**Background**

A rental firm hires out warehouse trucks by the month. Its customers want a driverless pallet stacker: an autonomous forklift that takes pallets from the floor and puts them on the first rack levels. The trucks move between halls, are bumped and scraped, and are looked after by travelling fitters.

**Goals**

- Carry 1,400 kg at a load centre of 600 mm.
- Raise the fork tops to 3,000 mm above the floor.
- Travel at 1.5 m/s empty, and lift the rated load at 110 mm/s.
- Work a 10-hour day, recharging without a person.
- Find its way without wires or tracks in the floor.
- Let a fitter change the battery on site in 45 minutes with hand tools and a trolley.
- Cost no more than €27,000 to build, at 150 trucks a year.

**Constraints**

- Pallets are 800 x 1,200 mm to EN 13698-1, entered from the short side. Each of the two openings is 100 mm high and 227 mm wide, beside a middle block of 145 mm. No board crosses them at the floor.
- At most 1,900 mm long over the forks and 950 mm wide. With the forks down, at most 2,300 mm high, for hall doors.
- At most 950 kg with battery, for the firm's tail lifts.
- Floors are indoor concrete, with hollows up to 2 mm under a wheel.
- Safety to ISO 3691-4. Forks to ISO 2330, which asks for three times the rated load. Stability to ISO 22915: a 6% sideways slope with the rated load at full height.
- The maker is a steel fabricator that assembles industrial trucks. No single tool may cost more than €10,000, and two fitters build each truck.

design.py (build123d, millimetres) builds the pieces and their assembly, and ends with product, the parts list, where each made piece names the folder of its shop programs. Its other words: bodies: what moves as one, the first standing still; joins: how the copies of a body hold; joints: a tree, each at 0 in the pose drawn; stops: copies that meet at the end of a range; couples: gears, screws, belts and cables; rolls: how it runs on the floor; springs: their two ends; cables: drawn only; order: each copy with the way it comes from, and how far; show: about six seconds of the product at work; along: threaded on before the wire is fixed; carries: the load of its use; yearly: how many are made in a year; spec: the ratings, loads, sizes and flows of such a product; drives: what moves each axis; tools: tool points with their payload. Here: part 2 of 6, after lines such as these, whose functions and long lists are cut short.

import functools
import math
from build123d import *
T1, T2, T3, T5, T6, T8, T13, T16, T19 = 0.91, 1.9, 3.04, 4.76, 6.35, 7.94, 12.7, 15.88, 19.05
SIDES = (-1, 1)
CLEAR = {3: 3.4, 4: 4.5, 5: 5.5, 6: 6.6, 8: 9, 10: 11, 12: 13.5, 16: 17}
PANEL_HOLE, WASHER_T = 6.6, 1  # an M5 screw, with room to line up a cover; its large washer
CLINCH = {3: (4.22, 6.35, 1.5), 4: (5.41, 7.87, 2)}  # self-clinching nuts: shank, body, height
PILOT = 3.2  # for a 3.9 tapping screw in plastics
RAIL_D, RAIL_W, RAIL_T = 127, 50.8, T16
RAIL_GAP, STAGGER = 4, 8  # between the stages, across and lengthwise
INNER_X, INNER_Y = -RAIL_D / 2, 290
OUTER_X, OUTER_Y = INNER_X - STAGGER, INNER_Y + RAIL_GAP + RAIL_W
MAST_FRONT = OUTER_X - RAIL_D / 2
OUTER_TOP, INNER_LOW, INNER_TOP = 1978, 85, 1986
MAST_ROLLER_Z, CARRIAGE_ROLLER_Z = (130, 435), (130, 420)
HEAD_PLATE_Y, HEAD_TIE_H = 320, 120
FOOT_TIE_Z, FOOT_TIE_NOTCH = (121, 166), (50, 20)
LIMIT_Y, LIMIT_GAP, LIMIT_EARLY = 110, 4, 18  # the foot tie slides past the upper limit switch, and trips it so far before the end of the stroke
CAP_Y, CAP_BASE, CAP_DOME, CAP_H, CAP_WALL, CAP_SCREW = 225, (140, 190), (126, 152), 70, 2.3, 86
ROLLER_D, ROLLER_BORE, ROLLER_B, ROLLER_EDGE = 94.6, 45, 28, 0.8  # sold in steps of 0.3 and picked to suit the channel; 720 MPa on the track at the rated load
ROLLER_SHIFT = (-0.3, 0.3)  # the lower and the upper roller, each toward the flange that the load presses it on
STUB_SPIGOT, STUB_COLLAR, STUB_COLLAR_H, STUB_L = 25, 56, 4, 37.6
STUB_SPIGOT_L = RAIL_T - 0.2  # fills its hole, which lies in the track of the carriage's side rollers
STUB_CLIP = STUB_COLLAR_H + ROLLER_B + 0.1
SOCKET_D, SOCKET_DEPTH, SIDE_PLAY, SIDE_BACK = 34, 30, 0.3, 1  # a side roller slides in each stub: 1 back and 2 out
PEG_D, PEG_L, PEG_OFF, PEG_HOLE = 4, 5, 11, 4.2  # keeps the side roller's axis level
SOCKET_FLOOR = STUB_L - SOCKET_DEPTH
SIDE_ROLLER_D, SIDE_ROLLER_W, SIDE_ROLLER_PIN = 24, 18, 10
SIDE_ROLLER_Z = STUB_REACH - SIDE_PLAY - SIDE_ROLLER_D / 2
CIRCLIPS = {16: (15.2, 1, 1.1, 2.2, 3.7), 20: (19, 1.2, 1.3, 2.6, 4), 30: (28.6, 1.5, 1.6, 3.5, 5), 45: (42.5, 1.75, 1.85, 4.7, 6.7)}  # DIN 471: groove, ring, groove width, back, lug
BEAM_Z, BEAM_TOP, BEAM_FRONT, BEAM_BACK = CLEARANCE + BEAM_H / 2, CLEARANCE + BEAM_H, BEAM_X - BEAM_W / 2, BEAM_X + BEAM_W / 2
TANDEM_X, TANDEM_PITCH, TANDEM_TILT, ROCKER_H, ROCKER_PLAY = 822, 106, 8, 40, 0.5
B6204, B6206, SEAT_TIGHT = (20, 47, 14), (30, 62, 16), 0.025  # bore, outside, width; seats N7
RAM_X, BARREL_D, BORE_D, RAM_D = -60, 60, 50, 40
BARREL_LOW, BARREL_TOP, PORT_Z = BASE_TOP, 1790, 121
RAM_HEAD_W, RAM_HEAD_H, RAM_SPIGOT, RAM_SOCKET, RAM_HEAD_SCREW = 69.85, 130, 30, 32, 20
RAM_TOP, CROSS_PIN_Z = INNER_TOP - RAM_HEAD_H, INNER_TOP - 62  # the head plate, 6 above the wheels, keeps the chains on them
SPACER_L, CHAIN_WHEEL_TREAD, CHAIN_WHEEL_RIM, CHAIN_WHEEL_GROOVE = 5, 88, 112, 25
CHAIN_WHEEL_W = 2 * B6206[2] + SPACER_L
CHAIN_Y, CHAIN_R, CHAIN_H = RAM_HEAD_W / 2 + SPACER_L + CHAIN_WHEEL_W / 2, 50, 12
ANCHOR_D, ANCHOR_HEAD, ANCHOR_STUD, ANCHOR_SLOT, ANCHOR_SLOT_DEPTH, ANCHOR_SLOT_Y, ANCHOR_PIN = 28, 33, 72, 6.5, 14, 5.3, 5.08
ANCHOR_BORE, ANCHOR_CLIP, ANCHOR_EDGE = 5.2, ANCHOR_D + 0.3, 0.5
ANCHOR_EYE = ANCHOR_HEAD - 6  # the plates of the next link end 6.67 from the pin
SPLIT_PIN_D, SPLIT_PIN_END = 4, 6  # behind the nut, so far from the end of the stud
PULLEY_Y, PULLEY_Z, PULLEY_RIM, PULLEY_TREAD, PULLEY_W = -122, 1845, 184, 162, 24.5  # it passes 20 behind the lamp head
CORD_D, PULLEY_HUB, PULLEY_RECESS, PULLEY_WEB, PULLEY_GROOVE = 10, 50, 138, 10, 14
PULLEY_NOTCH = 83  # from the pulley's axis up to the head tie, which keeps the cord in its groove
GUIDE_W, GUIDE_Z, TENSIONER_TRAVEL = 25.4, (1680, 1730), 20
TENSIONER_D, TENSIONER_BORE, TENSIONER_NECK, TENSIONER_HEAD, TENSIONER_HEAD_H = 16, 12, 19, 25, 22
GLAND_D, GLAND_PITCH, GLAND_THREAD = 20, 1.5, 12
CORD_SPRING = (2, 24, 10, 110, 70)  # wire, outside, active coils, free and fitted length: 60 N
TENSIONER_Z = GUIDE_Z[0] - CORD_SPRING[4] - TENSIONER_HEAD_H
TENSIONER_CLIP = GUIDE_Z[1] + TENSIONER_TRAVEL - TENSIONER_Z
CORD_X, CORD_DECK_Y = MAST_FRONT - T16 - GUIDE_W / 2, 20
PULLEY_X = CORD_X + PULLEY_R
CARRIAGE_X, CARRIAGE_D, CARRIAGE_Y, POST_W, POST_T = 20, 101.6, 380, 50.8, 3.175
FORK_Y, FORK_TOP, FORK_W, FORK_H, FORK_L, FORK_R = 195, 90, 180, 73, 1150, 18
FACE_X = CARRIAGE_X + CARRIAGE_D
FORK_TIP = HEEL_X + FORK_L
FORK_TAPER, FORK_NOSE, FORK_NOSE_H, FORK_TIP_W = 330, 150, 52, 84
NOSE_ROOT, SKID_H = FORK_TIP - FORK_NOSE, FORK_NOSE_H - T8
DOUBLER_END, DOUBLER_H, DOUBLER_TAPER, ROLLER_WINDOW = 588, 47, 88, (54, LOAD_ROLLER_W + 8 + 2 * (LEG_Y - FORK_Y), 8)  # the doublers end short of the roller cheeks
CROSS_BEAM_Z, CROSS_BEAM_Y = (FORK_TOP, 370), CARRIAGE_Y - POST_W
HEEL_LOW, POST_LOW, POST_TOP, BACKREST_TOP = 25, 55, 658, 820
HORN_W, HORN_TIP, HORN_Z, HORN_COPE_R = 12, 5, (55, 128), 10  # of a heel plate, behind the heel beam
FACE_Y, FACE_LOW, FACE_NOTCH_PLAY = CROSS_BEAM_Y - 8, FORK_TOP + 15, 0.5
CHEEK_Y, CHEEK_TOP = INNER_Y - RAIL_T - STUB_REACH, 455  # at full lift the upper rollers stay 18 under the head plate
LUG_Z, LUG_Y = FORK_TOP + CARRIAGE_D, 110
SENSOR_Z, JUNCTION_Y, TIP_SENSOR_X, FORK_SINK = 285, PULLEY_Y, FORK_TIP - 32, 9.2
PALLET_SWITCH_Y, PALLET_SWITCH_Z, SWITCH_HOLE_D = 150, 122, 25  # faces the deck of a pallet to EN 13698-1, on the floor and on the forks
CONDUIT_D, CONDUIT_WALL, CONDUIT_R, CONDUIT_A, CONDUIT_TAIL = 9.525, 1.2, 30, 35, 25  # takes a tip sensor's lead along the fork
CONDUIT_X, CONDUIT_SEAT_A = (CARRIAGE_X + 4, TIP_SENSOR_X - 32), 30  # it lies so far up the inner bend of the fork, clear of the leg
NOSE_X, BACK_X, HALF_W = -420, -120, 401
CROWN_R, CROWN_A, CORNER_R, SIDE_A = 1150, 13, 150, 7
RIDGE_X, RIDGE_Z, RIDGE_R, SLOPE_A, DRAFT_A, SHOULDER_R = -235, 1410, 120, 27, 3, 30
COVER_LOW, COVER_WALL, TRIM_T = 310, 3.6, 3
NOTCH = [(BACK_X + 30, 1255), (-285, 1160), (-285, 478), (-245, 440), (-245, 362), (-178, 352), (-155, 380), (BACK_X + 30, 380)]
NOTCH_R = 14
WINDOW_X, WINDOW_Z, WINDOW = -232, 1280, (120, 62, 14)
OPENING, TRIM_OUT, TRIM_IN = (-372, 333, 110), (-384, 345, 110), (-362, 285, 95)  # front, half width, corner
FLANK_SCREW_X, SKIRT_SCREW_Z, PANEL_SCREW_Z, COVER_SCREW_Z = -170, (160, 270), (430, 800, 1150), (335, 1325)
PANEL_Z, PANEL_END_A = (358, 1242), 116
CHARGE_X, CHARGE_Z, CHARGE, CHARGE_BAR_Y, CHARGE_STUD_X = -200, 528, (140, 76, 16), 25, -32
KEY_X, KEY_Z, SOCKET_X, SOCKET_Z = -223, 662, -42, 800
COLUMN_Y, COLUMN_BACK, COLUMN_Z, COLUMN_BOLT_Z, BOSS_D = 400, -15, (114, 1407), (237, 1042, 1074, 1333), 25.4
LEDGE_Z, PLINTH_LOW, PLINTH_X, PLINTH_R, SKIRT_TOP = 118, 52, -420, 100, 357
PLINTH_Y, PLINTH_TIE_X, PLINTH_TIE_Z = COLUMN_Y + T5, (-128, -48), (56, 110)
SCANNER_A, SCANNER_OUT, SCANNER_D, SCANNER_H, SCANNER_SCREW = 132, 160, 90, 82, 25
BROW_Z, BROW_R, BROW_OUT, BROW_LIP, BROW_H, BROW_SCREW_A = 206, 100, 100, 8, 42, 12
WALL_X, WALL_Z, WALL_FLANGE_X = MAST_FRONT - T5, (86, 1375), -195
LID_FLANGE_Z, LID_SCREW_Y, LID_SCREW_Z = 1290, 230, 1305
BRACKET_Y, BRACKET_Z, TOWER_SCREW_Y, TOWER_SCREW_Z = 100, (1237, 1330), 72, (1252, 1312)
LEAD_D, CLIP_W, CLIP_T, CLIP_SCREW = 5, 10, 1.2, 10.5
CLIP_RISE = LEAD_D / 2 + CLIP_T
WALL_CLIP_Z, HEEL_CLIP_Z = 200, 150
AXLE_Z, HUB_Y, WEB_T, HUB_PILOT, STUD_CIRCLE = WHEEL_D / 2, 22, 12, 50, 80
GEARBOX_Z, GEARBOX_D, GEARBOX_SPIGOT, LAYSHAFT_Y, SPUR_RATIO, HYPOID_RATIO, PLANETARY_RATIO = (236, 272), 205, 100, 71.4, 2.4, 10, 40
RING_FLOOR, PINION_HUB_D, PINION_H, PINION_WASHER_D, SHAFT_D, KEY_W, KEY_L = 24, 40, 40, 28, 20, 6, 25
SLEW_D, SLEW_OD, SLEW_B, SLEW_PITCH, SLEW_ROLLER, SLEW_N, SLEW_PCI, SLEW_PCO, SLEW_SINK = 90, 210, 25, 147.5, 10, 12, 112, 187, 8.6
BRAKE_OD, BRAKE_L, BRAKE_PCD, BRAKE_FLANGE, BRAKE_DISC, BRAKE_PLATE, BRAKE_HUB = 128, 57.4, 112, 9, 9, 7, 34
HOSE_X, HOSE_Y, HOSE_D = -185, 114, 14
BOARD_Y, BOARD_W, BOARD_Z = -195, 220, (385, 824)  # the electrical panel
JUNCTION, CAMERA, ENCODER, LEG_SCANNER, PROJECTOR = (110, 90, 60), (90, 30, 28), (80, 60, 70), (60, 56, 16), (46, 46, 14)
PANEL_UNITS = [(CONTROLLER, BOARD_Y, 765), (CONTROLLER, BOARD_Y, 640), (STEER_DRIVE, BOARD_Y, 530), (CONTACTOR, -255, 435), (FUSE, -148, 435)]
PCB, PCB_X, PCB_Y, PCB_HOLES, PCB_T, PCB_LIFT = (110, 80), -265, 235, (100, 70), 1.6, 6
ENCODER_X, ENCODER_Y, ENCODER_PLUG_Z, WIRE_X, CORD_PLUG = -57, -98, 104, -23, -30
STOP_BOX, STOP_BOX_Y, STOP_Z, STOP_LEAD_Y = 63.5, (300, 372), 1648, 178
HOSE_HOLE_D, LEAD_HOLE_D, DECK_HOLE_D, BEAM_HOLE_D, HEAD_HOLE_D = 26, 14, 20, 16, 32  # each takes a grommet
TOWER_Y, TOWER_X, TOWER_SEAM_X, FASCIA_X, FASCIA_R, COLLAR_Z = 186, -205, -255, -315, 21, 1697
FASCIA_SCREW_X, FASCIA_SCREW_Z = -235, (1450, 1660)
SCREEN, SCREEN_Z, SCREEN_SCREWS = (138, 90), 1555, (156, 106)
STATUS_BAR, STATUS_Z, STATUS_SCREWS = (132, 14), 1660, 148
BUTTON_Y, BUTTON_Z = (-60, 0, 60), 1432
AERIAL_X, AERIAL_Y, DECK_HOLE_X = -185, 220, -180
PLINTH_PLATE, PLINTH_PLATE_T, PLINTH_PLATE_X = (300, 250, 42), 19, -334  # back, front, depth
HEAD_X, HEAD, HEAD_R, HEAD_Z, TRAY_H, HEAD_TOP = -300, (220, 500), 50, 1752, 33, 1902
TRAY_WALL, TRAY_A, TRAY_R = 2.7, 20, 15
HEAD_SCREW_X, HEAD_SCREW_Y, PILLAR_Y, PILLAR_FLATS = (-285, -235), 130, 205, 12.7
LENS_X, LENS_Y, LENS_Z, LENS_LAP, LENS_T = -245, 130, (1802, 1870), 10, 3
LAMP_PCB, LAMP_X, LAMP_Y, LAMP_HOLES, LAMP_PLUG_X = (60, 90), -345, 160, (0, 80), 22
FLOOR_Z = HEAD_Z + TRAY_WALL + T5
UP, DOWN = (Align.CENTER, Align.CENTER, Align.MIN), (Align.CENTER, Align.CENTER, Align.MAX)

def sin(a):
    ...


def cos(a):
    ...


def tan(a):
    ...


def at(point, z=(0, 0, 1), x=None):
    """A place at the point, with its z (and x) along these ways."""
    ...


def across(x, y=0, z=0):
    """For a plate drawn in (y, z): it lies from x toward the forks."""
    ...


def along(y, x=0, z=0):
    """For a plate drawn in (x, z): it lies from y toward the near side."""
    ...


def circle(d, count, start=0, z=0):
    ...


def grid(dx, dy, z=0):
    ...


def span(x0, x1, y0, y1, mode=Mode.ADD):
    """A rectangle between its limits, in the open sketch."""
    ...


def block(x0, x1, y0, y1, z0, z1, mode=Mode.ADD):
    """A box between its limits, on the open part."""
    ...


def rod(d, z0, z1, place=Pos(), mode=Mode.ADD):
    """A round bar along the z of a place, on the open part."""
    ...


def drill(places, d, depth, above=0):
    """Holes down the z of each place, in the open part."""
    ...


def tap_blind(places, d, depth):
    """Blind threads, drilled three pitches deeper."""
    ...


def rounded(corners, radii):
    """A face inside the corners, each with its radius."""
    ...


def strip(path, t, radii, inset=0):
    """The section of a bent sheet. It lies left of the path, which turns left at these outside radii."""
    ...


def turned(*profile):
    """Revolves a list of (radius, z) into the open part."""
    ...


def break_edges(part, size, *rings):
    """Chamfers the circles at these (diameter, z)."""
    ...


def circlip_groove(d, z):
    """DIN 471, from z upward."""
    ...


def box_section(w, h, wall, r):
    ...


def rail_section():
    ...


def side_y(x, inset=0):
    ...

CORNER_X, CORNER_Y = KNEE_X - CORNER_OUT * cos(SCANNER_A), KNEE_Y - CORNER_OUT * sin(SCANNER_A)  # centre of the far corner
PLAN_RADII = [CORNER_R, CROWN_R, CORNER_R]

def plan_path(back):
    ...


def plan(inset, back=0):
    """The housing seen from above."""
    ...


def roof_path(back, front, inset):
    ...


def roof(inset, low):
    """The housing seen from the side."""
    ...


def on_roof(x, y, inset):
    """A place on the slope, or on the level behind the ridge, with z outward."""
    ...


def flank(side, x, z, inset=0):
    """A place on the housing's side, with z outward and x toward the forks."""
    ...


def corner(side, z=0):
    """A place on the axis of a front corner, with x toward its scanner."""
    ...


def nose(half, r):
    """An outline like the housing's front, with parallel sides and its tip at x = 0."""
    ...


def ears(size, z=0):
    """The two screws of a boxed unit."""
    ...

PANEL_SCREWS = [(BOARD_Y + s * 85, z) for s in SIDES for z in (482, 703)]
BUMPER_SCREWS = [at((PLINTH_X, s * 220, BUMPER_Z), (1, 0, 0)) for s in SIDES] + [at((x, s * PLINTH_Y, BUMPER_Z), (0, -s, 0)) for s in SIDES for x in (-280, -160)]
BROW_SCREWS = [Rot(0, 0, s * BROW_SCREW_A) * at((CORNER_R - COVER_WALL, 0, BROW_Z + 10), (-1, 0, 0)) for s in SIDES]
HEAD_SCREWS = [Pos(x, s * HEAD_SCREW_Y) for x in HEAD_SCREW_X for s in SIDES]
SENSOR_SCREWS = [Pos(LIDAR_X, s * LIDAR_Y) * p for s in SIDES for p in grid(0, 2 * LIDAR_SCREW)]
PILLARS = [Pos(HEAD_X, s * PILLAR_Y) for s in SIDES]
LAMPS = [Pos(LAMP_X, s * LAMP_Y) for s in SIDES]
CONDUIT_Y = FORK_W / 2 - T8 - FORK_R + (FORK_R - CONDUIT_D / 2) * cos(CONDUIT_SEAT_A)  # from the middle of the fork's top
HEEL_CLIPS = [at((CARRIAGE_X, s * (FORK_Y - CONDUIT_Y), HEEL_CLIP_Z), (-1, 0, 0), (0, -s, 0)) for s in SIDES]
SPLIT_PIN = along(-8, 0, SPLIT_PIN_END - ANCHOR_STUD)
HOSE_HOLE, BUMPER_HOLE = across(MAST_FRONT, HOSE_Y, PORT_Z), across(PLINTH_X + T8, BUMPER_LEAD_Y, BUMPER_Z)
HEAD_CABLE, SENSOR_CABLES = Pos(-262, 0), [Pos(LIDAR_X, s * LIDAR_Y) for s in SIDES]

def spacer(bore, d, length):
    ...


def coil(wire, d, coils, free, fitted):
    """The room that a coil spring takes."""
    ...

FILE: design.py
def make_stop_box():
    with BuildPart() as box:
        extrude(box_section(STOP_BOX, STOP_BOX, POST_T, 2 * POST_T), STOP_BOX_Y[1] - STOP_BOX_Y[0])
    return box.part


def make_stop_box_face():
    with BuildPart() as face:
        with BuildSketch():
            RectangleRounded(STOP_BOX - 2, STOP_BOX - 2, 5.5)
            Circle(22.3 / 2, mode=Mode.SUBTRACT)  # for a 22 mm button, IEC 60947-5-1
        extrude(amount=T3)
    return face.part


def make_tensioner_guide():
    length = GUIDE_Z[1] - GUIDE_Z[0]
    with BuildPart() as guide:
        Box(GUIDE_W, GUIDE_W, length, align=UP)
        drill([Pos(0, 0, length)], TENSIONER_D, length)
    return guide.part


def make_cord_tensioner():  # a gland in its head grips the cord; it gives as the chains stretch
    d, neck, top = TENSIONER_D - 0.15, GUIDE_Z[0] - TENSIONER_TRAVEL - TENSIONER_Z, TENSIONER_CLIP + 4
    with BuildPart() as sleeve:
        rod(TENSIONER_HEAD, 0, TENSIONER_HEAD_H)
        rod(TENSIONER_NECK, 0, neck)
        rod(d, 0, top)
        drill([Pos(0, 0, top)], TENSIONER_BORE, top)
        drill([Rot(180, 0, 0)], GLAND_D, GLAND_THREAD)
        drill([Rot(180, 0, 0)], GLAND_D - GLAND_PITCH, GLAND_THREAD + 3 * GLAND_PITCH)
        break_edges(sleeve, 0.5, (d, top), (TENSIONER_HEAD, 0))
        circlip_groove(TENSIONER_D, TENSIONER_CLIP)
    return sleeve.part


def make_cord_spring():
    return coil(*CORD_SPRING)


# Inner mast


def make_inner_rail(side):
    with BuildPart() as rail:
        extrude(rail_section(), INNER_TOP - INNER_LOW)
        drill([at((side * (STAGGER - shift), 0, z - INNER_LOW), (0, -1, 0)) for shift, z in zip(ROLLER_SHIFT, MAST_ROLLER_Z)], STUB_SPIGOT, RAIL_T)
    return rail.part


def make_near_inner_rail():
    return make_inner_rail(-1)


def make_far_inner_rail():
    return make_inner_rail(1)


def make_foot_tie():
    with BuildPart() as tie:
        with BuildSketch():
            span(RAIL_W - INNER_Y, INNER_Y - RAIL_W, *FOOT_TIE_Z)
            with Locations((HOSE_Y, PORT_Z)):
                Circle(13, mode=Mode.SUBTRACT)  # clears the hose
            with Locations(*[(s * CHAIN_Y, FOOT_TIE_Z[1]) for s in SIDES]):
                RectangleRounded(FOOT_TIE_NOTCH[0], 2 * FOOT_TIE_NOTCH[1], 10, mode=Mode.SUBTRACT)  # 14 clear of the anchors with the chains taken right up
        extrude(amount=T13)
    return tie.part


def make_head_tie():
    with BuildPart() as tie:
        with BuildSketch():
            add(rounded([(-INNER_Y, INNER_TOP), (-INNER_Y, INNER_TOP - HEAD_TIE_H), (INNER_Y, INNER_TOP - HEAD_TIE_H), (INNER_Y, INNER_TOP)], [0, 10, 10]))
            with Locations((PULLEY_Y, PULLEY_Z)):
                RectangleRounded(PULLEY_W + 14, 2 * PULLEY_NOTCH, 6, mode=Mode.SUBTRACT)
        extrude(amount=T16)
    return tie.part


HEAD_PLATE_X = -(RAIL_D + T16) / 2


def make_head_plate():
    with BuildPart() as plate:
        with BuildSketch():
            with Locations((HEAD_PLATE_X, 0)):
                RectangleRounded(RAIL_D + T16, 2 * HEAD_PLATE_Y, 6)
        extrude(amount=T19)
        drill([Pos(RAM_X, s * RAM_HEAD_SCREW, T19) for s in SIDES], CLEAR[12], T19)
        drill([Pos(HEAD_PLATE_X, s * CAP_Y) * p for s in SIDES for p in grid(0, 2 * CAP_SCREW, T19)], 5, T19)
    return plate.part


def make_pulley_hanger():
    with BuildPart() as hanger:
        with BuildSketch():
            span(PULLEY_X - 32, PULLEY_X + 32, PULLEY_Z, INNER_TOP)
            with Locations((PULLEY_X, PULLEY_Z)):
                Circle(32)
        extrude(amount=T19)
        drill([Pos(PULLEY_X, PULLEY_Z, T19)], 16, T19)
    return hanger.part


def make_roller_stub():
    spigot, journal = STUB_SPIGOT - 0.1, ROLLER_BORE - 0.02
    with BuildPart() as stub:
        rod(spigot, -STUB_SPIGOT_L, 0)
        rod(STUB_COLLAR, 0, STUB_COLLAR_H)
        rod(journal, STUB_COLLAR_H, STUB_L)
        drill([Pos(0, 0, STUB_L)], SOCKET_D, SOCKET_DEPTH)
        drill([Pos(0, 0, SOCKET_FLOOR)], 10, SOCKET_FLOOR + STUB_SPIGOT_L)
        drill([Pos(PEG_OFF, 0, SOCKET_FLOOR)], PEG_HOLE, PEG_L + 0.5)
        break_edges(stub, 0.4, (spigot, -STUB_SPIGOT_L), (journal, STUB_L), (SOCKET_D, STUB_L))
        circlip_groove(ROLLER_BORE, STUB_CLIP)
    return stub.part


def make_ram_head():
    with BuildPart() as head:
        Box(RAM_HEAD_W, RAM_HEAD_W, RAM_HEAD_H, align=UP)
        drill([at((0, RAM_HEAD_W / 2, CROSS_PIN_Z - RAM_TOP), (0, 1, 0))], B6206[0], RAM_HEAD_W)
        drill([Rot(180, 0, 0)], RAM_SPIGOT, RAM_SOCKET)
        tap_blind(grid(0, 2 * RAM_HEAD_SCREW, RAM_HEAD_H), 12, 24)
        drill([at((RAM_HEAD_W / 2, 0, RAM_SOCKET / 2), (1, 0, 0))], 8, RAM_HEAD_W / 2)
    return head.part


CROSS_PIN_CLIP = CHAIN_Y + CHAIN_WHEEL_W / 2 + 0.15


def make_cross_pin():
    d, half = B6206[0] - 0.02, CROSS_PIN_CLIP + 5
    with BuildPart() as pin:
        rod(d, -half, half)
        break_edges(pin, 1, (d, -half), (d, half))
        circlip_groove(30, CROSS_PIN_CLIP)
        circlip_groove(30, -CROSS_PIN_CLIP - CIRCLIPS[30][2])
    return pin.part


def make_pin_spacer():
    return spacer(30.2, 38, SPACER_L)


def make_chain_wheel():
    half, seat, lip = CHAIN_WHEEL_W / 2, (B6206[1] - SEAT_TIGHT) / 2, SPACER_L / 2
    rim, tread, groove = CHAIN_WHEEL_RIM / 2, CHAIN_WHEEL_TREAD / 2, CHAIN_WHEEL_GROOVE / 2
    one_side = [(seat - 3.5, lip), (seat, lip), (seat, half), (rim, half), (rim, groove), (tread, groove)]
    with BuildPart() as wheel:
        turned(*one_side, *[(r, -z) for r, z in one_side[::-1]])
        break_edges(wheel, 0.8, *[(2 * r, s * half) for r in (seat, rim) for s in SIDES])
    return wheel.part


def make_chain_anchor():  # each slot takes three plates of a leaf chain LH0846, lacing 4 x 6, ISO 4347
    with BuildPart() as anchor:
        rod(16, -ANCHOR_STUD, 0)
        rod(ANCHOR_D, 0, ANCHOR_HEAD)
        break_edges(anchor, 1.5, (16, -ANCHOR_STUD))
        break_edges(anchor, ANCHOR_EDGE, (ANCHOR_D, ANCHOR_HEAD))
        for s in SIDES:
            block(-ANCHOR_D, ANCHOR_D, s * ANCHOR_SLOT_Y - ANCHOR_SLOT / 2, s * ANCHOR_SLOT_Y + ANCHOR_SLOT / 2, ANCHOR_HEAD - ANCHOR_SLOT_DEPTH, ANCHOR_HEAD, Mode.SUBTRACT)
        drill([at((0, ANCHOR_D / 2, ANCHOR_EYE), (0, 1, 0))], ANCHOR_BORE, ANCHOR_D)
        drill([SPLIT_PIN], SPLIT_PIN_D, 16)
    return anchor.part


def make_cable_pulley():
    half, rim, tread = PULLEY_W / 2, PULLEY_RIM / 2, PULLEY_TREAD / 2
    hub, recess, web, groove = PULLEY_HUB / 2, PULLEY_RECESS / 2, PULLEY_WEB / 2, PULLEY_GROOVE / 2
    one_side = [(10.1, half), (hub, half), (hub, web), (recess, web), (recess, half), (rim, half), (rim, groove), (tread, groove)]
    with BuildPart() as pulley:
        turned(*one_side, *[(r, -z) for r, z in one_side[::-1]])
    return pulley.part


def cap_form(inset, low=0):
    """The dome of a mast cap, so far inside its skin."""
    lean, w, l = 10, *CAP_DOME
    shrink = inset / cos(lean) + low * tan(lean)
    with BuildPart() as dome:
        with BuildSketch(Plane.XY.offset(low)):
            RectangleRounded(w - 2 * shrink, l - 2 * shrink, 60 - shrink)
        extrude(amount=CAP_H - inset - low, taper=lean)
        fillet(dome.edges().group_by(Axis.Z)[-1], 44 - inset)
    return dome.part


def make_mast_cap():
    with BuildPart() as cap:
        Box(*CAP_BASE, CAP_WALL, align=UP)
        add(cap_form(0))
        add(cap_form(CAP_WALL, -1), mode=Mode.SUBTRACT)
        drill(grid(0, 2 * CAP_SCREW, CAP_WALL), CLEAR[5], CAP_WALL)
    return cap.part


# Carriage: one weldment


def make_fork():
    half, low = FORK_W / 2, -FORK_H
    with BuildPart() as fork:
        extrude(Plane.YZ.offset(CARRIAGE_X) * strip([(half, low), (half, 0), (-half, 0), (-half, low)], T8, [FORK_R + T8] * 2), NOSE_ROOT - CARRIAGE_X)
        extrude(Plane.XZ * rounded([(FORK_TIP - FORK_TAPER, low), (NOSE_ROOT, low), (NOSE_ROOT, -FORK_NOSE_H)], []), half, both=True, mode=Mode.SUBTRACT)
        with BuildSketch():  # room for the load rollers to rock with the forks down
            with Locations(*[Pos(TANDEM_X, 0) * p for p in grid(TANDEM_PITCH, 0)]):
                RectangleRounded(*ROLLER_WINDOW)
        extrude(amount=-T8, mode=Mode.SUBTRACT)
    return fork.part


def make_fork_doubler():  # inside each flange: the heel bears three times the rated load, as ISO 2330 asks
    with BuildPart() as doubler:
        extrude(rounded([(CARRIAGE_X, 0), (DOUBLER_END - DOUBLER_TAPER, 0), (DOUBLER_END, DOUBLER_H - 12), (DOUBLER_END, DOUBLER_H), (CARRIAGE_X, DOUBLER_H)], [0, 30, 5, 5]), T8)
    return doubler.part


def make_fork_nose():  # widens to the full fork, and so leads it into a pallet
    with BuildPart() as nose_plate:
        extrude(rounded([(NOSE_ROOT, -FORK_W / 2), (FORK_TIP, -FORK_TIP_W / 2), (FORK_TIP, FORK_TIP_W / 2), (NOSE_ROOT, FORK_W / 2)], [0, 22, 22]), -T8)
        with Locations(*[Pos(TIP_SENSOR_X, 0) * p for p in grid(0, 24)]):
            CounterSinkHole(CLEAR[4] / 2, FORK_SINK / 2, counter_sink_angle=90)
    return nose_plate.part


def make_fork_skid():  # runs on from the flanges to the tip, and guards the tip sensor
    slope = (FORK_W - FORK_TIP_W) / 2 / FORK_NOSE
    root, tip = NOSE_ROOT + T5 * math.sin(math.atan(slope)), FORK_TIP - 3
    wide, narrow = (FORK_W / 2 - slope * (x - NOSE_ROOT) for x in (root, tip))
    with BuildPart() as skid:
        extrude(strip([(root, -wide), (tip, -narrow), (tip, narrow), (root, wide)], T5, [20, 20]), SKID_H)
        drill([across(tip, 0, SKID_H - 14)], 14, T5)
    return skid.part


def conduit_straights():
    """From the heel to the first bend, between the bends, and on to the sensor."""
    back = CONDUIT_R * tan(CONDUIT_A / 2)
    return CONDUIT_X[1] - CONDUIT_X[0] - CONDUIT_Y / tan(CONDUIT_A) - CONDUIT_TAIL - 2 * back, CONDUIT_Y / sin(CONDUIT_A) - 2 * back, CONDUIT_TAIL


def make_fork_conduit():  # tacked into the fork every 200; both mouths are deburred
    first, second, last = conduit_straights()
    with BuildPart() as conduit:
        with BuildLine() as path:
            run = Line((0, 0), (first, 0))
            for turn, length in ((CONDUIT_A, second), (-CONDUIT_A, last)):
                bend = JernArc(run @ 1, run % 1, CONDUIT_R, turn)
                run = Line(bend @ 1, bend @ 1 + (bend % 1) * length)
        with BuildSketch(Plane.YZ):
            Circle(CONDUIT_D / 2)
            Circle(CONDUIT_D / 2 - CONDUIT_WALL, mode=Mode.SUBTRACT)
        sweep(path=path.line)
    return conduit.part


def make_cross_beam():
    with BuildPart() as beam:
        extrude(box_section(CARRIAGE_D, CARRIAGE_D, T6, 2 * T6), 2 * CROSS_BEAM_Y)
    return beam.part


def make_heel_beam():
    with BuildPart() as beam:
        add(make_cross_beam())
        drill([across(CARRIAGE_D / 2, FORK_TOP + CARRIAGE_D / 2 - PALLET_SWITCH_Z, CROSS_BEAM_Y + PALLET_SWITCH_Y)], SWITCH_HOLE_D, CARRIAGE_D)  # for the pallet switch
        drill([at((-CARRIAGE_D / 2, FORK_TOP + CARRIAGE_D / 2 - HEEL_CLIP_Z, CROSS_BEAM_Y + (p * Pos(CLIP_SCREW, 0)).position.Y), (-1, 0, 0)) for p in HEEL_CLIPS], 4, T6)
    return beam.part


def make_side_post():
    with BuildPart() as post:
        extrude(box_section(CARRIAGE_D, POST_W, POST_T, 2 * POST_T), POST_TOP - POST_LOW)
    return post.part


def make_backrest_post():
    with BuildPart() as post:
        extrude(box_section(CARRIAGE_D, POST_W, POST_T, 2 * POST_T), BACKREST_TOP - POST_TOP - T3)
    return post.part


def make_post_cap():
    with BuildPart() as cap:
        with BuildSketch():
            RectangleRounded(CARRIAGE_D - 3, POST_W - 3, 5)
            Circle(3, mode=Mode.SUBTRACT)  # vent
        extrude(amount=T3)
    return cap.part


def make_backrest_bar():
    with BuildPart() as bar:
        extrude(box_section(POST_W, POST_W, POST_T, 2 * POST_T), 2 * CROSS_BEAM_Y)
    return bar.part


def make_carriage_cheek():  # lowered, it stands on the leg
    front, low, high = RAIL_T + 10 - RAIL_D, BEAM_TOP, CHEEK_TOP
    with BuildPart() as cheek:
        extrude(rounded([(front, low), (CARRIAGE_X, low), (CARRIAGE_X, LUG_Z), (FACE_X, LUG_Z), (FACE_X, CROSS_BEAM_Z[1]), (CARRIAGE_X, CROSS_BEAM_Z[1]), (CARRIAGE_X, high), (front, high)], [25, 0, 0, 0, 0, 0, 0, 25]), T19)
        drill([Pos(INNER_X + shift, z, T19) for shift, z in zip(ROLLER_SHIFT, CARRIAGE_ROLLER_Z)], STUB_SPIGOT, T19)
        drill([Pos(70, SENSOR_Z, T19)], 50, T19)
    return cheek.part


def make_heel_plate():  # its horn leads the push of the fork's tail into the back wall of the heel beam
    back, (root, top) = CARRIAGE_X - HORN_W, HORN_Z
    horn = [(CARRIAGE_X, top), (CARRIAGE_X - HORN_TIP, top), (back, FACE_LOW), (back, FORK_TOP), (CARRIAGE_X, root)]
    with BuildPart() as plate:
        extrude(rounded([(CARRIAGE_X, HEEL_LOW), (FACE_X, HEEL_LOW), (FACE_X, FORK_TOP), (CARRIAGE_X, FORK_TOP), *horn], [6, 6, 0, HORN_COPE_R, 0, 0, 20, 20, 20]), T13)
    return plate.part


def make_chain_lug():
    tip, half = RAM_X + CHAIN_R - 20, LUG_Y
    with BuildPart() as lug:
        with BuildSketch():
            add(rounded([(tip, -half), (FACE_X - 25, -half), (FACE_X - 25, half), (tip, half)], [12] * 4))
            with Locations((tip, 0)):
                RectangleRounded(70, 76, 15, mode=Mode.SUBTRACT)  # passes the cylinder
        extrude(amount=T19)
        drill([Pos(RAM_X + CHAIN_R, s * CHAIN_Y, T19) for s in SIDES], CLEAR[16], T19)
        drill([Pos(WIRE_X, ENCODER_Y, T19)], 5, T19)  # the height encoder's wire ends here
    return lug.part


def make_face_plate():  # it reaches down round each fork, which hangs in it by a weld along both flanges and the top
    with BuildPart() as face:
        with BuildSketch() as outline:
            span(-FACE_Y, FACE_Y, FACE_LOW, CROSS_BEAM_Z[1] + CARRIAGE_D - 20)
            for s in SIDES:
                span(s * (2 * FORK_Y - FACE_Y), s * FACE_Y, HEEL_LOW, FACE_LOW)
            fillet(outline.vertices(), 6)
            with Locations(*grid(2 * FORK_Y, 0)):
                RectangleRounded(FORK_W + 2 * FACE_NOTCH_PLAY, 2 * FORK_TOP, FORK_R + T8, mode=Mode.SUBTRACT)
            with Locations((0, SENSOR_Z)):
                RectangleRounded(CAMERA[0] - 12, CAMERA[1] - 8, 6, mode=Mode.SUBTRACT)
        extrude(amount=T5)
        drill([Pos(0, SENSOR_Z) * p for p in ears(CAMERA, T5)] + [Pos(JUNCTION_Y, SENSOR_Z) * Rot(0, 0, 90) * p for p in ears(JUNCTION, T5)], 5, T5)
        drill([Pos(PALLET_SWITCH_Y, PALLET_SWITCH_Z, T5)], 12, T5)
    return face.part

# Skin of the housing


@functools.cache
def housing_form(inset, back, low):
    """The white cover as a solid, so far inside its skin."""
    with BuildPart() as form:
        extrude(Pos(0, 0, low) * plan(inset), 1500 - low)
        extrude(Plane.XZ * roof(inset, low - 1), 500, both=True, mode=Mode.INTERSECT)
        block(back, 50, -500, 500, 0, 1500, Mode.SUBTRACT)
        shoulder = [e for e in form.edges() if e.bounding_box().min.Z > 1200 and e.center().X < back - 1 and not (e.geom_type == GeomType.LINE and abs(e.tangent_at(0).Y) > 0.99)]
        fillet(shoulder, SHOULDER_R - inset)
    return form.part


def notch_outline():
    return rounded(NOTCH, [0, *[NOTCH_R] * (len(NOTCH) - 2)])


def window_outline():
    with BuildSketch() as window:
        with Locations((WINDOW_X, WINDOW_Z)):
            RectangleRounded(*WINDOW)
    return window.sketch


def opening_outline():
    return Pos(OPENING[0], 0) * nose(*OPENING[1:])


def mast_outline():
    front, half = MAST_FRONT - 6, OUTER_Y + 4
    return rounded([(0, half), (front, half), (front, -half), (0, -half)], [0, 10, 10])


def make_front_cover():
    with BuildPart() as cover:
        add(housing_form(0, BACK_X, COVER_LOW))
        add(housing_form(COVER_WALL, BACK_X + 10, COVER_LOW - 40), mode=Mode.SUBTRACT)
        extrude(Plane.XZ * notch_outline(), 500, both=True, mode=Mode.SUBTRACT)
        extrude(Plane.XZ * window_outline(), 500, both=True, mode=Mode.SUBTRACT)
        extrude(Pos(0, 0, 1320) * opening_outline(), 150, mode=Mode.SUBTRACT)
        extrude(Pos(0, 0, 1320) * mast_outline(), 150, mode=Mode.SUBTRACT)
        drill([flank(s, FLANK_SCREW_X, z) for s in SIDES for z in COVER_SCREW_Z], PANEL_HOLE, COVER_WALL + 1)
    return cover.part


def flank_section(side, back):
    """A sheet that lies inside the cover, from the side into the corner."""
    reach = (CORNER_X + 300 * cos(PANEL_END_A), CORNER_Y + 300 * sin(PANEL_END_A))
    with BuildSketch() as section:
        add(strip(plan_path(back), T2, PLAN_RADII, COVER_WALL))
        add(rounded([(CORNER_X, CORNER_Y), (0, CORNER_Y), (0, reach[1]), reach], []), mode=Mode.INTERSECT)
        if side < 0:
            mirror(about=Plane.XZ, mode=Mode.REPLACE)
    return section.sketch


def make_near_side_panel():
    with BuildPart() as panel:
        extrude(Pos(0, 0, PANEL_Z[0]) * flank_section(-1, BACK_X - 2), PANEL_Z[1] - PANEL_Z[0], dir=(0, 0, 1))
        drill([flank(-1, FLANK_SCREW_X, z, COVER_WALL) for z in PANEL_SCREW_Z], PANEL_HOLE, T2)
        drill([flank(-1, KEY_X, KEY_Z, COVER_WALL)], 16.2, T2)
        drill([flank(-1, CHARGE_X, CHARGE_Z, COVER_WALL) * Pos(-15, 0) * p for p in grid(0, 60)], CLEAR[5], T2)
        drill([flank(-1, CHARGE_X, CHARGE_Z, COVER_WALL) * Pos(CHARGE_STUD_X, 0) * p for p in grid(0, 2 * CHARGE_BAR_Y)], 20, T2)  # the contacts' studs
    return panel.part


def make_far_side_panel():
    with BuildPart() as panel:
        extrude(Pos(0, 0, PANEL_Z[0]) * flank_section(1, BACK_X - 2), PANEL_Z[1] - PANEL_Z[0], dir=(0, 0, 1))
        drill([flank(1, FLANK_SCREW_X, z, COVER_WALL) for z in PANEL_SCREW_Z], PANEL_HOLE, T2)
        with BuildSketch(Plane(flank(1, -225, 740, COVER_WALL))):  # air for the pump's motor
            with GridLocations(0, 18, 1, 10):
                SlotOverall(50, 7)
        extrude(amount=-T2, mode=Mode.SUBTRACT)
    return panel.part


def make_far_window_pane():
    with BuildPart() as pane:
        extrude(Pos(0, 0, PANEL_Z[1] + 1) * flank_section(1, BACK_X - 25), 93, dir=(0, 0, 1))
        drill([flank(1, FLANK_SCREW_X, COVER_SCREW_Z[1], COVER_WALL)], PANEL_HOLE, T2)
    return pane.part


def make_near_window_pane():
    with BuildPart() as pane:
        add(mirror(make_far_window_pane(), Plane.XZ, mode=Mode.PRIVATE))
    return pane.part


def make_far_column():
    with BuildPart() as column:
        extrude(Pos(0, 0, COLUMN_Z[0]) * strip([(COLUMN_BACK, OUTER_Y + 1), (COLUMN_BACK, COLUMN_Y), (BACK_X + 1, COLUMN_Y)], T3, [2.25 * T3]), COLUMN_Z[1] - COLUMN_Z[0])
        drill([at((OUTER_X, COLUMN_Y, z), (0, 1, 0)) for z in COLUMN_BOLT_Z], CLEAR[8] + 1, T3)
    return column.part


def make_near_column():
    with BuildPart() as column:
        add(mirror(make_far_column(), Plane.XZ, mode=Mode.PRIVATE))
        drill([along(-COLUMN_Y, SOCKET_X, SOCKET_Z)], 16.2, T3)
    return column.part


def make_column_cap():
    with BuildPart() as cap:
        extrude(rounded([(BACK_X + 1, OUTER_Y + 1), (COLUMN_BACK, OUTER_Y + 1), (COLUMN_BACK, COLUMN_Y), (BACK_X + 1, COLUMN_Y)], [0, 0, 2.25 * T3]), T3)
    return cap.part


def make_skirt():
    with BuildPart() as skirt:
        extrude(Pos(0, 0, LEDGE_Z) * strip(plan_path(BACK_X - 2), T2, PLAN_RADII, COVER_WALL), SKIRT_TOP - LEDGE_Z)
        for s in SIDES:
            extrude(corner(s, LEDGE_Z) * rounded([(0, 0), (200, -200 * tan(19)), (200, 200 * tan(19))], []), BROW_Z - LEDGE_Z, mode=Mode.SUBTRACT)  # the scanner's recess
            drill([corner(s) * p * Pos(0, 0, T2) for p in BROW_SCREWS], 4.5, T2 + 1, 1)
            drill([flank(s, FLANK_SCREW_X, z, COVER_WALL) for z in (*SKIRT_SCREW_Z, COVER_SCREW_Z[0])], PANEL_HOLE, T2)
    return skirt.part


def plinth_path(back):
    return [(back, PLINTH_Y), (PLINTH_X, PLINTH_Y), (PLINTH_X, -PLINTH_Y), (back, -PLINTH_Y)]


def make_ledge():  # welded into the frame with the plinth; it carries the scanners
    with BuildPart() as ledge:
        with BuildSketch():
            add(rounded(plinth_path(BACK_X - 2), [0, PLINTH_R, PLINTH_R]))
            add(plan(COVER_WALL + T2 + 7), mode=Mode.SUBTRACT)
            add(rounded([(x, s * side_y(x, COVER_WALL + T2)) for s, x in ((1, 0), (1, WALL_FLANGE_X - 5), (-1, WALL_FLANGE_X - 5), (-1, 0))], []), mode=Mode.SUBTRACT)
            with Locations(*[corner(s) * Pos(SCANNER_OUT - 6, 0) for s in SIDES]):
                Circle(36)
        extrude(amount=T5)
        drill([corner(s) * Pos(SCANNER_OUT, 0) * p for s in SIDES for p in grid(0, 2 * SCANNER_SCREW, T5)], CLEAR[5], T5)
    return ledge.part


def make_plinth():
    with BuildPart() as plinth:
        extrude(Pos(0, 0, PLINTH_LOW) * strip(plinth_path(COLUMN_BACK), T8, [PLINTH_R] * 2), LEDGE_Z - T5 - PLINTH_LOW)
        drill([p * Pos(0, 0, T8) for p in BUMPER_SCREWS], CLEAR[5], T8)
        drill([BUMPER_HOLE], LEAD_HOLE_D, T8)
    return plinth.part


def make_scanner_brow():
    with BuildPart() as brow:
        with Locations((BROW_OUT, 0, BROW_Z)):
            Cylinder(BROW_R, BROW_LIP, align=UP, rotation=(0, 0, 180))
        with Locations((BROW_OUT, 0, BROW_Z + BROW_LIP)):
            Cone(BROW_R, CORNER_R - COVER_WALL - BROW_OUT - 4, BROW_H - BROW_LIP, align=UP, rotation=(0, 0, 180))
        extrude(corner(1).inverse() * plan(COVER_WALL), 300, mode=Mode.SUBTRACT)
        tips = brow.edges().filter_by(Axis.Z).sort_by(SortBy.LENGTH)[:2]
        chamfer(tips + [e for e in brow.edges() if e.geom_type not in (GeomType.LINE, GeomType.CIRCLE)], 1)  # against the skirt
        drill(BROW_SCREWS, PILOT, 14, 1)
    return brow.part


def make_deck_trim():
    with BuildPart() as trim:
        extrude(Plane.XZ * strip(roof_path(WALL_X, -420, 0), TRIM_T, [RIDGE_R], COVER_WALL), TRIM_OUT[1], both=True)
        extrude(on_roof(TRIM_OUT[0], 0, COVER_WALL) * nose(*TRIM_OUT[1:]), 200, both=True, mode=Mode.INTERSECT)
        extrude(on_roof(TRIM_IN[0], 0, COVER_WALL) * nose(*TRIM_IN[1:]), 200, both=True, mode=Mode.SUBTRACT)
    return trim.part


DECK_INSET = COVER_WALL + TRIM_T
AERIALS = [on_roof(AERIAL_X, s * AERIAL_Y, DECK_INSET) for s in SIDES]
PLINTH_PLATE_PLACE = on_roof(PLINTH_PLATE_X, 0, DECK_INSET)
DECK_HOLES = [on_roof(DECK_HOLE_X, y, DECK_INSET) for y in (-STOP_LEAD_Y, LIMIT_Y, STOP_LEAD_Y)]
CORD_HOLE = on_roof(CORD_X, CORD_DECK_Y, DECK_INSET)


def make_top_deck():
    _, ridge, front = roof_path(0, -420, DECK_INSET)
    back = on_roof(WALL_X, 0, DECK_INSET).position
    slot_front, slot_back = on_roof(TOWER_SEAM_X - 12, 0, DECK_INSET), on_roof(TOWER_X + 2, 0, DECK_INSET)
    slot = [(p * Pos(0, 0, h)).position for p, h in ((slot_front, 20), (slot_front, -20), (slot_back, -20), (slot_back, 20))]
    with BuildPart() as deck:
        extrude(Plane.XZ * strip([(WALL_X, LID_FLANGE_Z), (WALL_X, back.Z), ridge, front], T2, [2.25 * T2, RIDGE_R - DECK_INSET]), TRIM_OUT[1], both=True)
        extrude(on_roof(TRIM_OUT[0], 0, DECK_INSET) * nose(*TRIM_OUT[1:]), 300, both=True, mode=Mode.INTERSECT)
        extrude(Plane.XZ * rounded([(p.X, p.Z) for p in slot], []), TOWER_Y + 1, both=True, mode=Mode.SUBTRACT)
        block(WALL_X - 5, WALL_X, -BRACKET_Y - 10, BRACKET_Y + 10, LID_FLANGE_Z, BRACKET_Z[1] + 10, Mode.SUBTRACT)
        drill([across(WALL_X, s * LID_SCREW_Y, LID_SCREW_Z) for s in SIDES], PANEL_HOLE, T2)
        drill(AERIALS, 16.2, T2)
        drill(DECK_HOLES, DECK_HOLE_D, T2)  # cables to the mast
        drill([CORD_HOLE], 20.3, T2)  # gland M20
        drill([PLINTH_PLATE_PLACE * p for p in grid(0, 180)], 4.5, T2)
    return deck.part


def make_tower_plinth():
    back, front, depth = PLINTH_PLATE
    with BuildPart() as plate:
        extrude(rounded([(depth / 2, -back / 2), (depth / 2, back / 2), (-depth / 2, front / 2), (-depth / 2, -front / 2)], [5, 5, 20, 20]), PLINTH_PLATE_T)
        drill([p * Rot(180, 0, 0) for p in grid(0, 180)], PILOT, 14)
    return plate.part


def make_electrical_panel():
    with BuildPart() as panel:
        with BuildSketch() as outline:
            span(BOARD_Y - BOARD_W / 2, BOARD_Y + BOARD_W / 2, *BOARD_Z)
            fillet(outline.vertices(), 8)
        extrude(amount=T6)
        drill([Pos(y, z, T6) for y, z in PANEL_SCREWS], PANEL_HOLE, T6)
        drill([Pos(y, z) * p for size, y, z in PANEL_UNITS for p in ears(size, T6)], 5, T6)
    return panel.part


def bare_board(size, holes):
    with BuildPart() as board:
        with BuildSketch():
            Rectangle(*size)
        extrude(amount=PCB_T)
        drill(grid(*holes, PCB_T), 3.2, PCB_T)
    return board.part


def make_output_board():
    return bare_board(PCB, PCB_HOLES)


def make_lamp_board():
    return bare_board(LAMP_PCB, LAMP_HOLES)


# Tower and lamp head

TOWER_TOP = HEAD_Z - T5
DISPLAY_SCREWS = [Pos(0, SCREEN_Z) * p for p in grid(*SCREEN_SCREWS)] + [Pos(0, STATUS_Z) * p for p in grid(STATUS_SCREWS, 0)]


def make_tower_post():
    with BuildPart() as post:
        extrude(Pos(0, 0, BRACKET_Z[0]) * strip([(TOWER_SEAM_X, -TOWER_Y), (TOWER_X, -TOWER_Y), (TOWER_X, TOWER_Y), (TOWER_SEAM_X, TOWER_Y)], T3, [2.25 * T3] * 2), TOWER_TOP - BRACKET_Z[0])
        drill([across(TOWER_X, s * TOWER_SCREW_Y, z) for s in SIDES for z in TOWER_SCREW_Z], CLEAR[6] + 0.4, T3)
        drill([at((FASCIA_SCREW_X, s * TOWER_Y, z), (0, s, 0)) for s in SIDES for z in FASCIA_SCREW_Z], CLEAR[4], T3)
    return post.part


def make_tower_foot():  # carries a push on the tower from its flanges to the screws
    with BuildPart() as foot:
        with BuildSketch() as outline:
            span(7 - TOWER_Y, TOWER_Y - 7, *BRACKET_Z)
            fillet(outline.vertices(), 6)
        extrude(amount=T6)
        drill([Pos(s * TOWER_SCREW_Y, z, T6) for s in SIDES for z in TOWER_SCREW_Z], CLEAR[6] + 0.4, T6)
    return foot.part


def make_tower_collar():
    front = FASCIA_X - T3
    with BuildPart() as collar:
        extrude(strip([(TOWER_SEAM_X, TOWER_Y), (front, TOWER_Y), (front, -TOWER_Y), (TOWER_SEAM_X, -TOWER_Y)], T3, [FASCIA_R + 7] * 2), TOWER_TOP - COLLAR_Z)
    return collar.part


def make_tower_top():
    front = FASCIA_X - T3
    with BuildPart() as top:
        extrude(rounded([(TOWER_X, -TOWER_Y), (TOWER_X, TOWER_Y), (front, TOWER_Y), (front, -TOWER_Y)], [2.25 * T3] * 2 + [FASCIA_R + 7] * 2), T5)
        drill([Pos(0, 0, T5) * p for p in HEAD_SCREWS], 5, T5)
        drill([Pos(0, 0, T5) * HEAD_CABLE], HEAD_HOLE_D, T5)
    return top.part


def make_fascia():
    half, back = TOWER_Y - T3, FASCIA_SCREW_X + 12
    toe, heel = on_roof(FASCIA_X + FASCIA_R + 2, 0, DECK_INSET - 1.5).position, on_roof(RIDGE_X - 5, 0, DECK_INSET - 1.5).position
    front = at((FASCIA_X, 0, 0), (-1, 0, 0), (0, -1, 0))
    with BuildPart() as fascia:
        extrude(Pos(0, 0, toe.Z) * strip([(back, half), (FASCIA_X, half), (FASCIA_X, -half), (back, -half)], T2, [FASCIA_R] * 2), COLLAR_Z - 0.5 - toe.Z)
        extrude(Plane.XZ * rounded([(toe.X, toe.Z), (0, toe.Z), (0, heel.Z + 3), (heel.X + 6, heel.Z + 3)], []), TOWER_Y, both=True, mode=Mode.SUBTRACT)  # follows the deck
        with BuildSketch(Plane(front * Pos(0, SCREEN_Z))):
            RectangleRounded(SCREEN[0] + 6, SCREEN[1] + 6, 3)
            with Locations((0, STATUS_Z - SCREEN_Z)):
                RectangleRounded(STATUS_BAR[0] + 1, STATUS_BAR[1] + 1, 3)
        extrude(amount=-T2, mode=Mode.SUBTRACT)
        drill([front * p for p in DISPLAY_SCREWS], CLINCH[3][0], T2)
        drill([front * Pos(y, BUTTON_Z) for y in BUTTON_Y], 22.3, T2)
        drill([at((FASCIA_SCREW_X, s * half, z), (0, s, 0)) for s in SIDES for z in FASCIA_SCREW_Z], CLINCH[4][0], T2)
    return fascia.part


def tray_form(inset, past=0):
    """The underside of the lamp head as a solid, so far inside its skin."""
    shrink = (TRAY_H - inset) * tan(TRAY_A) + inset / cos(TRAY_A)
    with BuildPart() as form:
        with BuildSketch(Plane((HEAD_X, 0, inset))):
            RectangleRounded(HEAD[0] - 2 * shrink, HEAD[1] - 2 * shrink, HEAD_R - shrink)
        extrude(amount=TRAY_H - inset + past, taper=-TRAY_A)
        fillet(form.edges().group_by(Axis.Z)[0], TRAY_R - inset)
    return form.part


def head_holes(t):
    top = Pos(0, 0, t)
    drill([top * p for p in HEAD_SCREWS], CLEAR[5], t)
    drill([top * p for p in SENSOR_SCREWS], CLEAR[4], t)
    drill([top * p for p in PILLARS], CLEAR[5], t)
    drill([top * HEAD_CABLE], HEAD_HOLE_D, t)
    drill([top * p for p in SENSOR_CABLES], 14, t)


def make_head_tray():
    with BuildPart() as tray:
        add(tray_form(0))
        add(tray_form(TRAY_WALL, 5), mode=Mode.SUBTRACT)
        head_holes(TRAY_WALL)
    return tray.part


def make_head_floor():
    with BuildPart() as floor:
        with BuildSketch():
            with Locations((HEAD_X, 0)):
                RectangleRounded(HEAD[0] - 48, HEAD[1] - 50, 28)
        extrude(amount=T5)
        head_holes(T5)
        drill([lamp * p for lamp in LAMPS for p in grid(*LAMP_HOLES, T5)], 3, T5)
    return floor.part


def head_path():
    (x0, x1), y = (HEAD_X + s * HEAD[0] / 2 for s in SIDES), HEAD[1] / 2
    return [(x1, 0.2), (x1, y), (x0, y), (x0, -y), (x1, -y), (x1, -0.2)]


def make_head_band():
    with BuildPart() as band:
        extrude(Pos(0, 0, HEAD_TOP) * strip(head_path(), T2, [HEAD_R] * 4), HEAD_Z + TRAY_H + 0.3 - HEAD_TOP)
        for s in SIDES:
            block(-500, LENS_X, s * LENS_Y, s * 300, *LENS_Z, Mode.SUBTRACT)
    return band.part


def make_head_lid():
    with BuildPart() as lid:
        with BuildSketch():
            with Locations((HEAD_X, 0)):
                RectangleRounded(*HEAD, HEAD_R)
        extrude(amount=T3)
        drill([Pos(0, 0, T3) * p for p in PILLARS], CLEAR[5], T3)
    return lid.part


def make_lamp_lens():
    _, (_, y), (x, _), *_ = head_path()
    with BuildPart() as lens:
        extrude(strip([(LENS_X + LENS_LAP, y), (x, y), (x, LENS_Y - LENS_LAP)], LENS_T, [HEAD_R], T2), (LENS_Z[1] - LENS_Z[0]) / 2 + LENS_LAP, both=True)
    return lens.part


def make_head_pillar():
    length = HEAD_TOP - FLOOR_Z
    with BuildPart() as pillar:
        with BuildSketch():
            RegularPolygon(PILLAR_FLATS / 2, 6, major_radius=False)
        extrude(amount=length)
        tap_blind([Pos(0, 0, length), Rot(180, 0, 0)], 5, 15)
    return pillar.part


# Bought: fasteners and bearings

CAP_HEADS = {5: (8.5, 4), 6: (10, 5), 8: (13, 6), 10: (16, 8), 12: (18, 10)}  # across, key
BUTTON_HEADS = {3: (5.7, 1.65, 2), 4: (7.6, 2.2, 2.5), 5: (9.5, 2.75, 3), 6: (10.5, 3.3, 4)}  # across, high, key


def hexagon(flats, z0, z1, place=Pos(), mode=Mode.ADD):
    extrude(place * Pos(0, 0, z0) * rounded([(flats / 2 / cos(30) * cos(a), flats / 2 / cos(30) * sin(a)) for a in range(0, 360, 60)], []), z1 - z0, mode=mode)


def make_cap_screw(d, length):
    head, key = CAP_HEADS[d]
    with BuildPart() as screw:
        turned((0, -length), (d / 2 - 0.5, -length), (d / 2, 0.5 - length), (d / 2, 0), (head / 2, 0), (head / 2, 0.9 * d), (head / 2 - 0.1 * d, d), (0, d))
        hexagon(key, 0.45 * d, d, mode=Mode.SUBTRACT)
    return screw.part


def make_button_screw(d, length):
    head, high, key = BUTTON_HEADS[d]
    with BuildPart() as screw:
        turned((0, -length), (d / 2 - 0.4, -length), (d / 2, 0.4 - length), (d / 2, 0), (head / 2, 0), (head / 2, 0.2 * high), (0.4 * head, 0.65 * high), (0.25 * head, high), (0, high))
        hexagon(key, 0.35 * high, high, mode=Mode.SUBTRACT)
    return screw.part


def make_hex_screw(length):  # M8
    with BuildPart() as screw:
        rod(8, -length, 0)
        hexagon(13, 0, 5.3)
    return screw.part


def make_countersunk_screw():  # M4 x 16
    with BuildPart() as screw:
        turned((0, -16), (2, -16), (2, -2.48), (4.48, 0), (0, 0))
        hexagon(2.5, -1.8, 0, mode=Mode.SUBTRACT)
    return screw.part


def make_set_screw(d, length):
    with BuildPart() as screw:
        turned((0, -length), (d / 2 - 0.6, -length), (d / 2, 0.6 - length), (d / 2, 0), (0, 0))
        hexagon(d / 2, -0.7 * d, 0, mode=Mode.SUBTRACT)
    return screw.part


def make_tapping_screw():  # 3.9 x 13
    with BuildPart() as screw:
        turned((0, -13), (0.4, -13), (1.95, -9.9), (1.95, 0), (3.7, 0), (3.7, 1.8), (2.4, 3.2), (0, 3.2))
    return screw.part


def make_shoulder_screw():  # ISO 7379, 20 x 25
    with BuildPart() as screw:
        rod(16, -22, 0)
        rod(19.98, 0, 25)
        rod(30, 25, 39)
        hexagon(10, 31, 39, mode=Mode.SUBTRACT)
    return screw.part


def make_nut(d, flats, high, flange=0):
    with BuildPart() as nut:
        hexagon(flats, 0, high)
        if flange:
            rod(flange, 0, 2)
        drill([Pos(0, 0, high)], d, high)
    return nut.part


def make_ring(bore, d, high):
    with BuildPart() as ring:
        rod(d, 0, high)
        drill([Pos(0, 0, high)], bore, high)
    return ring.part


def make_grommet(hole, wall):
    r = hole / 2
    with BuildPart() as grommet:
        turned((r - 3, 1.5), (r + 1.5, 1.5), (r + 2, 0), (r, 0), (r, -wall), (r + 1.2, -wall), (r - 1, -wall - 1.5), (r - 3, -wall - 1.5))
    return grommet.part


def make_chain_pin():
    r, groove, end = ANCHOR_PIN / 2, ANCHOR_CLIP + 0.75, ANCHOR_CLIP + 2.5
    with BuildPart() as pin:
        turned((0, 1.5), (4, 1.5), (4, 0), (r, 0), (r, -ANCHOR_CLIP), (2, -ANCHOR_CLIP), (2, -groove), (r, -groove), (r, 0.5 - end), (r - 0.5, -end), (0, -end))
    return pin.part


def make_e_clip():  # DIN 6799, 4
    with BuildPart() as clip:
        add(make_ring(4, 9, 0.7))
        block(0, 5, -1.67, 1.67, 0, 0.7, Mode.SUBTRACT)
    return clip.part


def make_split_pin():  # ISO 1234, 4 x 25, opened behind a stud of 16
    with BuildPart() as pin:
        rod(3.6, -18, 2.2)
        with Locations(along(0, 0, 4.45)):
            Torus(2.65, 0.9)
        for s in SIDES:
            rod(1.8, 0, 10 + 2 * s, Pos(0, 0, -16.8) * Rot(0, 120 * s, 0))
    return pin.part


def make_lead_clip():  # the lead runs along y
    loop = along(0, 0, CLIP_RISE)
    with BuildPart() as clip:
        block(0, CLIP_SCREW + CLIP_W / 2, -CLIP_W / 2, CLIP_W / 2, 0, 2 * CLIP_T)
        fillet(clip.edges().filter_by(Axis.Z).group_by(Axis.X)[-1], 4)
        rod(2 * CLIP_RISE, -CLIP_W / 2, CLIP_W / 2, loop)
        rod(LEAD_D, -CLIP_W, CLIP_W, loop, Mode.SUBTRACT)
        drill([Pos(CLIP_SCREW, 0, 2 * CLIP_T)], 4.4, 2 * CLIP_T)
    return clip.part


def make_clinch_nut(d):
    shank, body, high = CLINCH[d]
    with BuildPart() as nut:
        rod(shank, -0.9, 0)
        rod(body, 0, high)
        drill([Pos(0, 0, high)], d, high + 0.9)
    return nut.part


def make_cord_gland():
    with BuildPart() as gland:
        rod(24, 0, 27)
        fillet(gland.edges().group_by(Axis.Z)[-1], 4)
        hexagon(25, 0, 17)
        rod(20, -9, 0)
        drill([Pos(0, 0, 27)], 13, 36)  # its seal, which closes on the cord, is left out
    return gland.part


def make_key(length, shaft=SHAFT_D, width=KEY_W):  # DIN 6885 A
    with BuildPart() as key:
        with BuildSketch(Plane.YZ.offset((shaft - width - 1) / 2)):
            SlotOverall(length, width, rotation=90)
        extrude(amount=width)
    return key.part


def make_circlip(d):
    floor, t, _, back, lug = CIRCLIPS[d]
    with BuildPart() as ring:
        with BuildSketch():
            with Locations((0, 0.2 * back)):
                Circle(floor / 2 + 0.8 * back)
            span(-0.2 * d, 0.2 * d, -0.9 * floor / 2, -floor / 2 - lug)
            Circle(floor / 2 + lug, mode=Mode.INTERSECT)
            Circle(floor / 2, mode=Mode.SUBTRACT)
            span(-0.06 * d, 0.06 * d, 0, -d, Mode.SUBTRACT)
        extrude(amount=t)
    return ring.part


def make_inner_ring(bore, pitch, width, ridge=0):
    with BuildPart() as ring:
        rod(pitch - 0.2, 0, width)
        if ridge:  # the rolling row is drawn as one ring
            rod(pitch + 2 * ridge, 0.25 * width, 0.75 * width)
        drill([Pos(0, 0, width)], bore, width)
    return ring.part


def make_outer_ring(pitch, d, width, ridge=0, edge=0.3):
    with BuildPart() as ring:
        rod(d, 0, width)
        break_edges(ring, edge, (d, 0), (d, width))
        drill([Pos(0, 0, width)], pitch + 0.1, width)
        if ridge:
            rod(pitch + 2 * ridge + 0.1, 0.25 * width - 0.05, 0.75 * width + 0.05, mode=Mode.SUBTRACT)
    return ring.part


SIDE_ROLLER_AXIS = across(0, 0, SIDE_ROLLER_Z)


def make_side_roller_holder():  # greased; the rail shuts it in
    d, low, top = SOCKET_D - 0.06, SOCKET_FLOOR + SIDE_BACK, STUB_L - 0.6
    with BuildPart() as holder:
        rod(d, low, top)
        break_edges(holder, 0.6, (d, low))
        rod(PEG_D, low - PEG_L, low, Pos(PEG_OFF, 0))
        rod(SIDE_ROLLER_D + 1, -SIDE_ROLLER_W / 2 - 0.1, SIDE_ROLLER_W / 2 + 0.1, SIDE_ROLLER_AXIS, Mode.SUBTRACT)
        rod(SIDE_ROLLER_PIN, -SIDE_ROLLER_W / 2 - 1, SIDE_ROLLER_W / 2 + 1, SIDE_ROLLER_AXIS)
    return holder.part


def make_side_roller():
    with BuildPart() as roller:
        rod(SIDE_ROLLER_D, -SIDE_ROLLER_W / 2, SIDE_ROLLER_W / 2, SIDE_ROLLER_AXIS)
        chamfer(roller.edges().filter_by(GeomType.CIRCLE), 0.5)
        rod(SIDE_ROLLER_PIN + 0.06, -SIDE_ROLLER_W, SIDE_ROLLER_W, SIDE_ROLLER_AXIS, Mode.SUBTRACT)
    return roller.part


def make_tyre(bore, d, width, edge):
    with BuildPart() as tyre:
        Cylinder(d / 2, width)
        fillet(tyre.edges().filter_by(GeomType.CIRCLE), edge)
        Cylinder(bore / 2, width, mode=Mode.SUBTRACT)
        break_edges(tyre, 1, *[(bore, s * width / 2) for s in SIDES])
    return tyre.part


def make_slewing_outer_ring():
    p, h, c = SLEW_PITCH / 2, SLEW_ROLLER * 0.707, SLEW_B / 2
    with BuildPart() as ring:
        turned((p + 0.25, 0), (SLEW_OD / 2, 0), (SLEW_OD / 2, SLEW_B), (p + 0.25, SLEW_B), (p + 0.25, c + h), (p + 0.25 + h, c), (p + 0.25, c - h))
        break_edges(ring, 1.25, (SLEW_OD, 0), (SLEW_OD, SLEW_B))
        drill(circle(SLEW_PCO, SLEW_N, 0, SLEW_B), CLEAR[8], SLEW_B)
        drill(circle(SLEW_PCO, SLEW_N, 0, SLEW_B), 14, SLEW_SINK)
    return ring.part


def make_slewing_inner_ring():
    p, h, c = SLEW_PITCH / 2, SLEW_ROLLER * 0.707, SLEW_B / 2
    with BuildPart() as ring:  # the row of crossed rollers is drawn as one ridge
        turned((SLEW_D / 2, 0), (p - 0.25, 0), (p - 0.25, c - h), (p, c - h), (p + h, c), (p, c + h), (p - 0.25, c + h), (p - 0.25, SLEW_B), (SLEW_D / 2, SLEW_B))
        break_edges(ring, 1.25, (SLEW_D, 0), (SLEW_D, SLEW_B))
        drill(circle(SLEW_PCI, SLEW_N, 0, SLEW_B), 8, SLEW_B)
    return ring.part



WHEEL_AXIS, LAYSHAFT = at((0, 0, AXLE_Z), (0, 1, 0), (1, 0, 0)), Pos(0, LAYSHAFT_Y)
SPUR_Z, INPUT_R, COUPLING_Z = (242, 253), LAYSHAFT_Y / (1 + SPUR_RATIO), (280, 305)
BRAKE_SCREWS = circle(BRAKE_PCD, 3, 90)
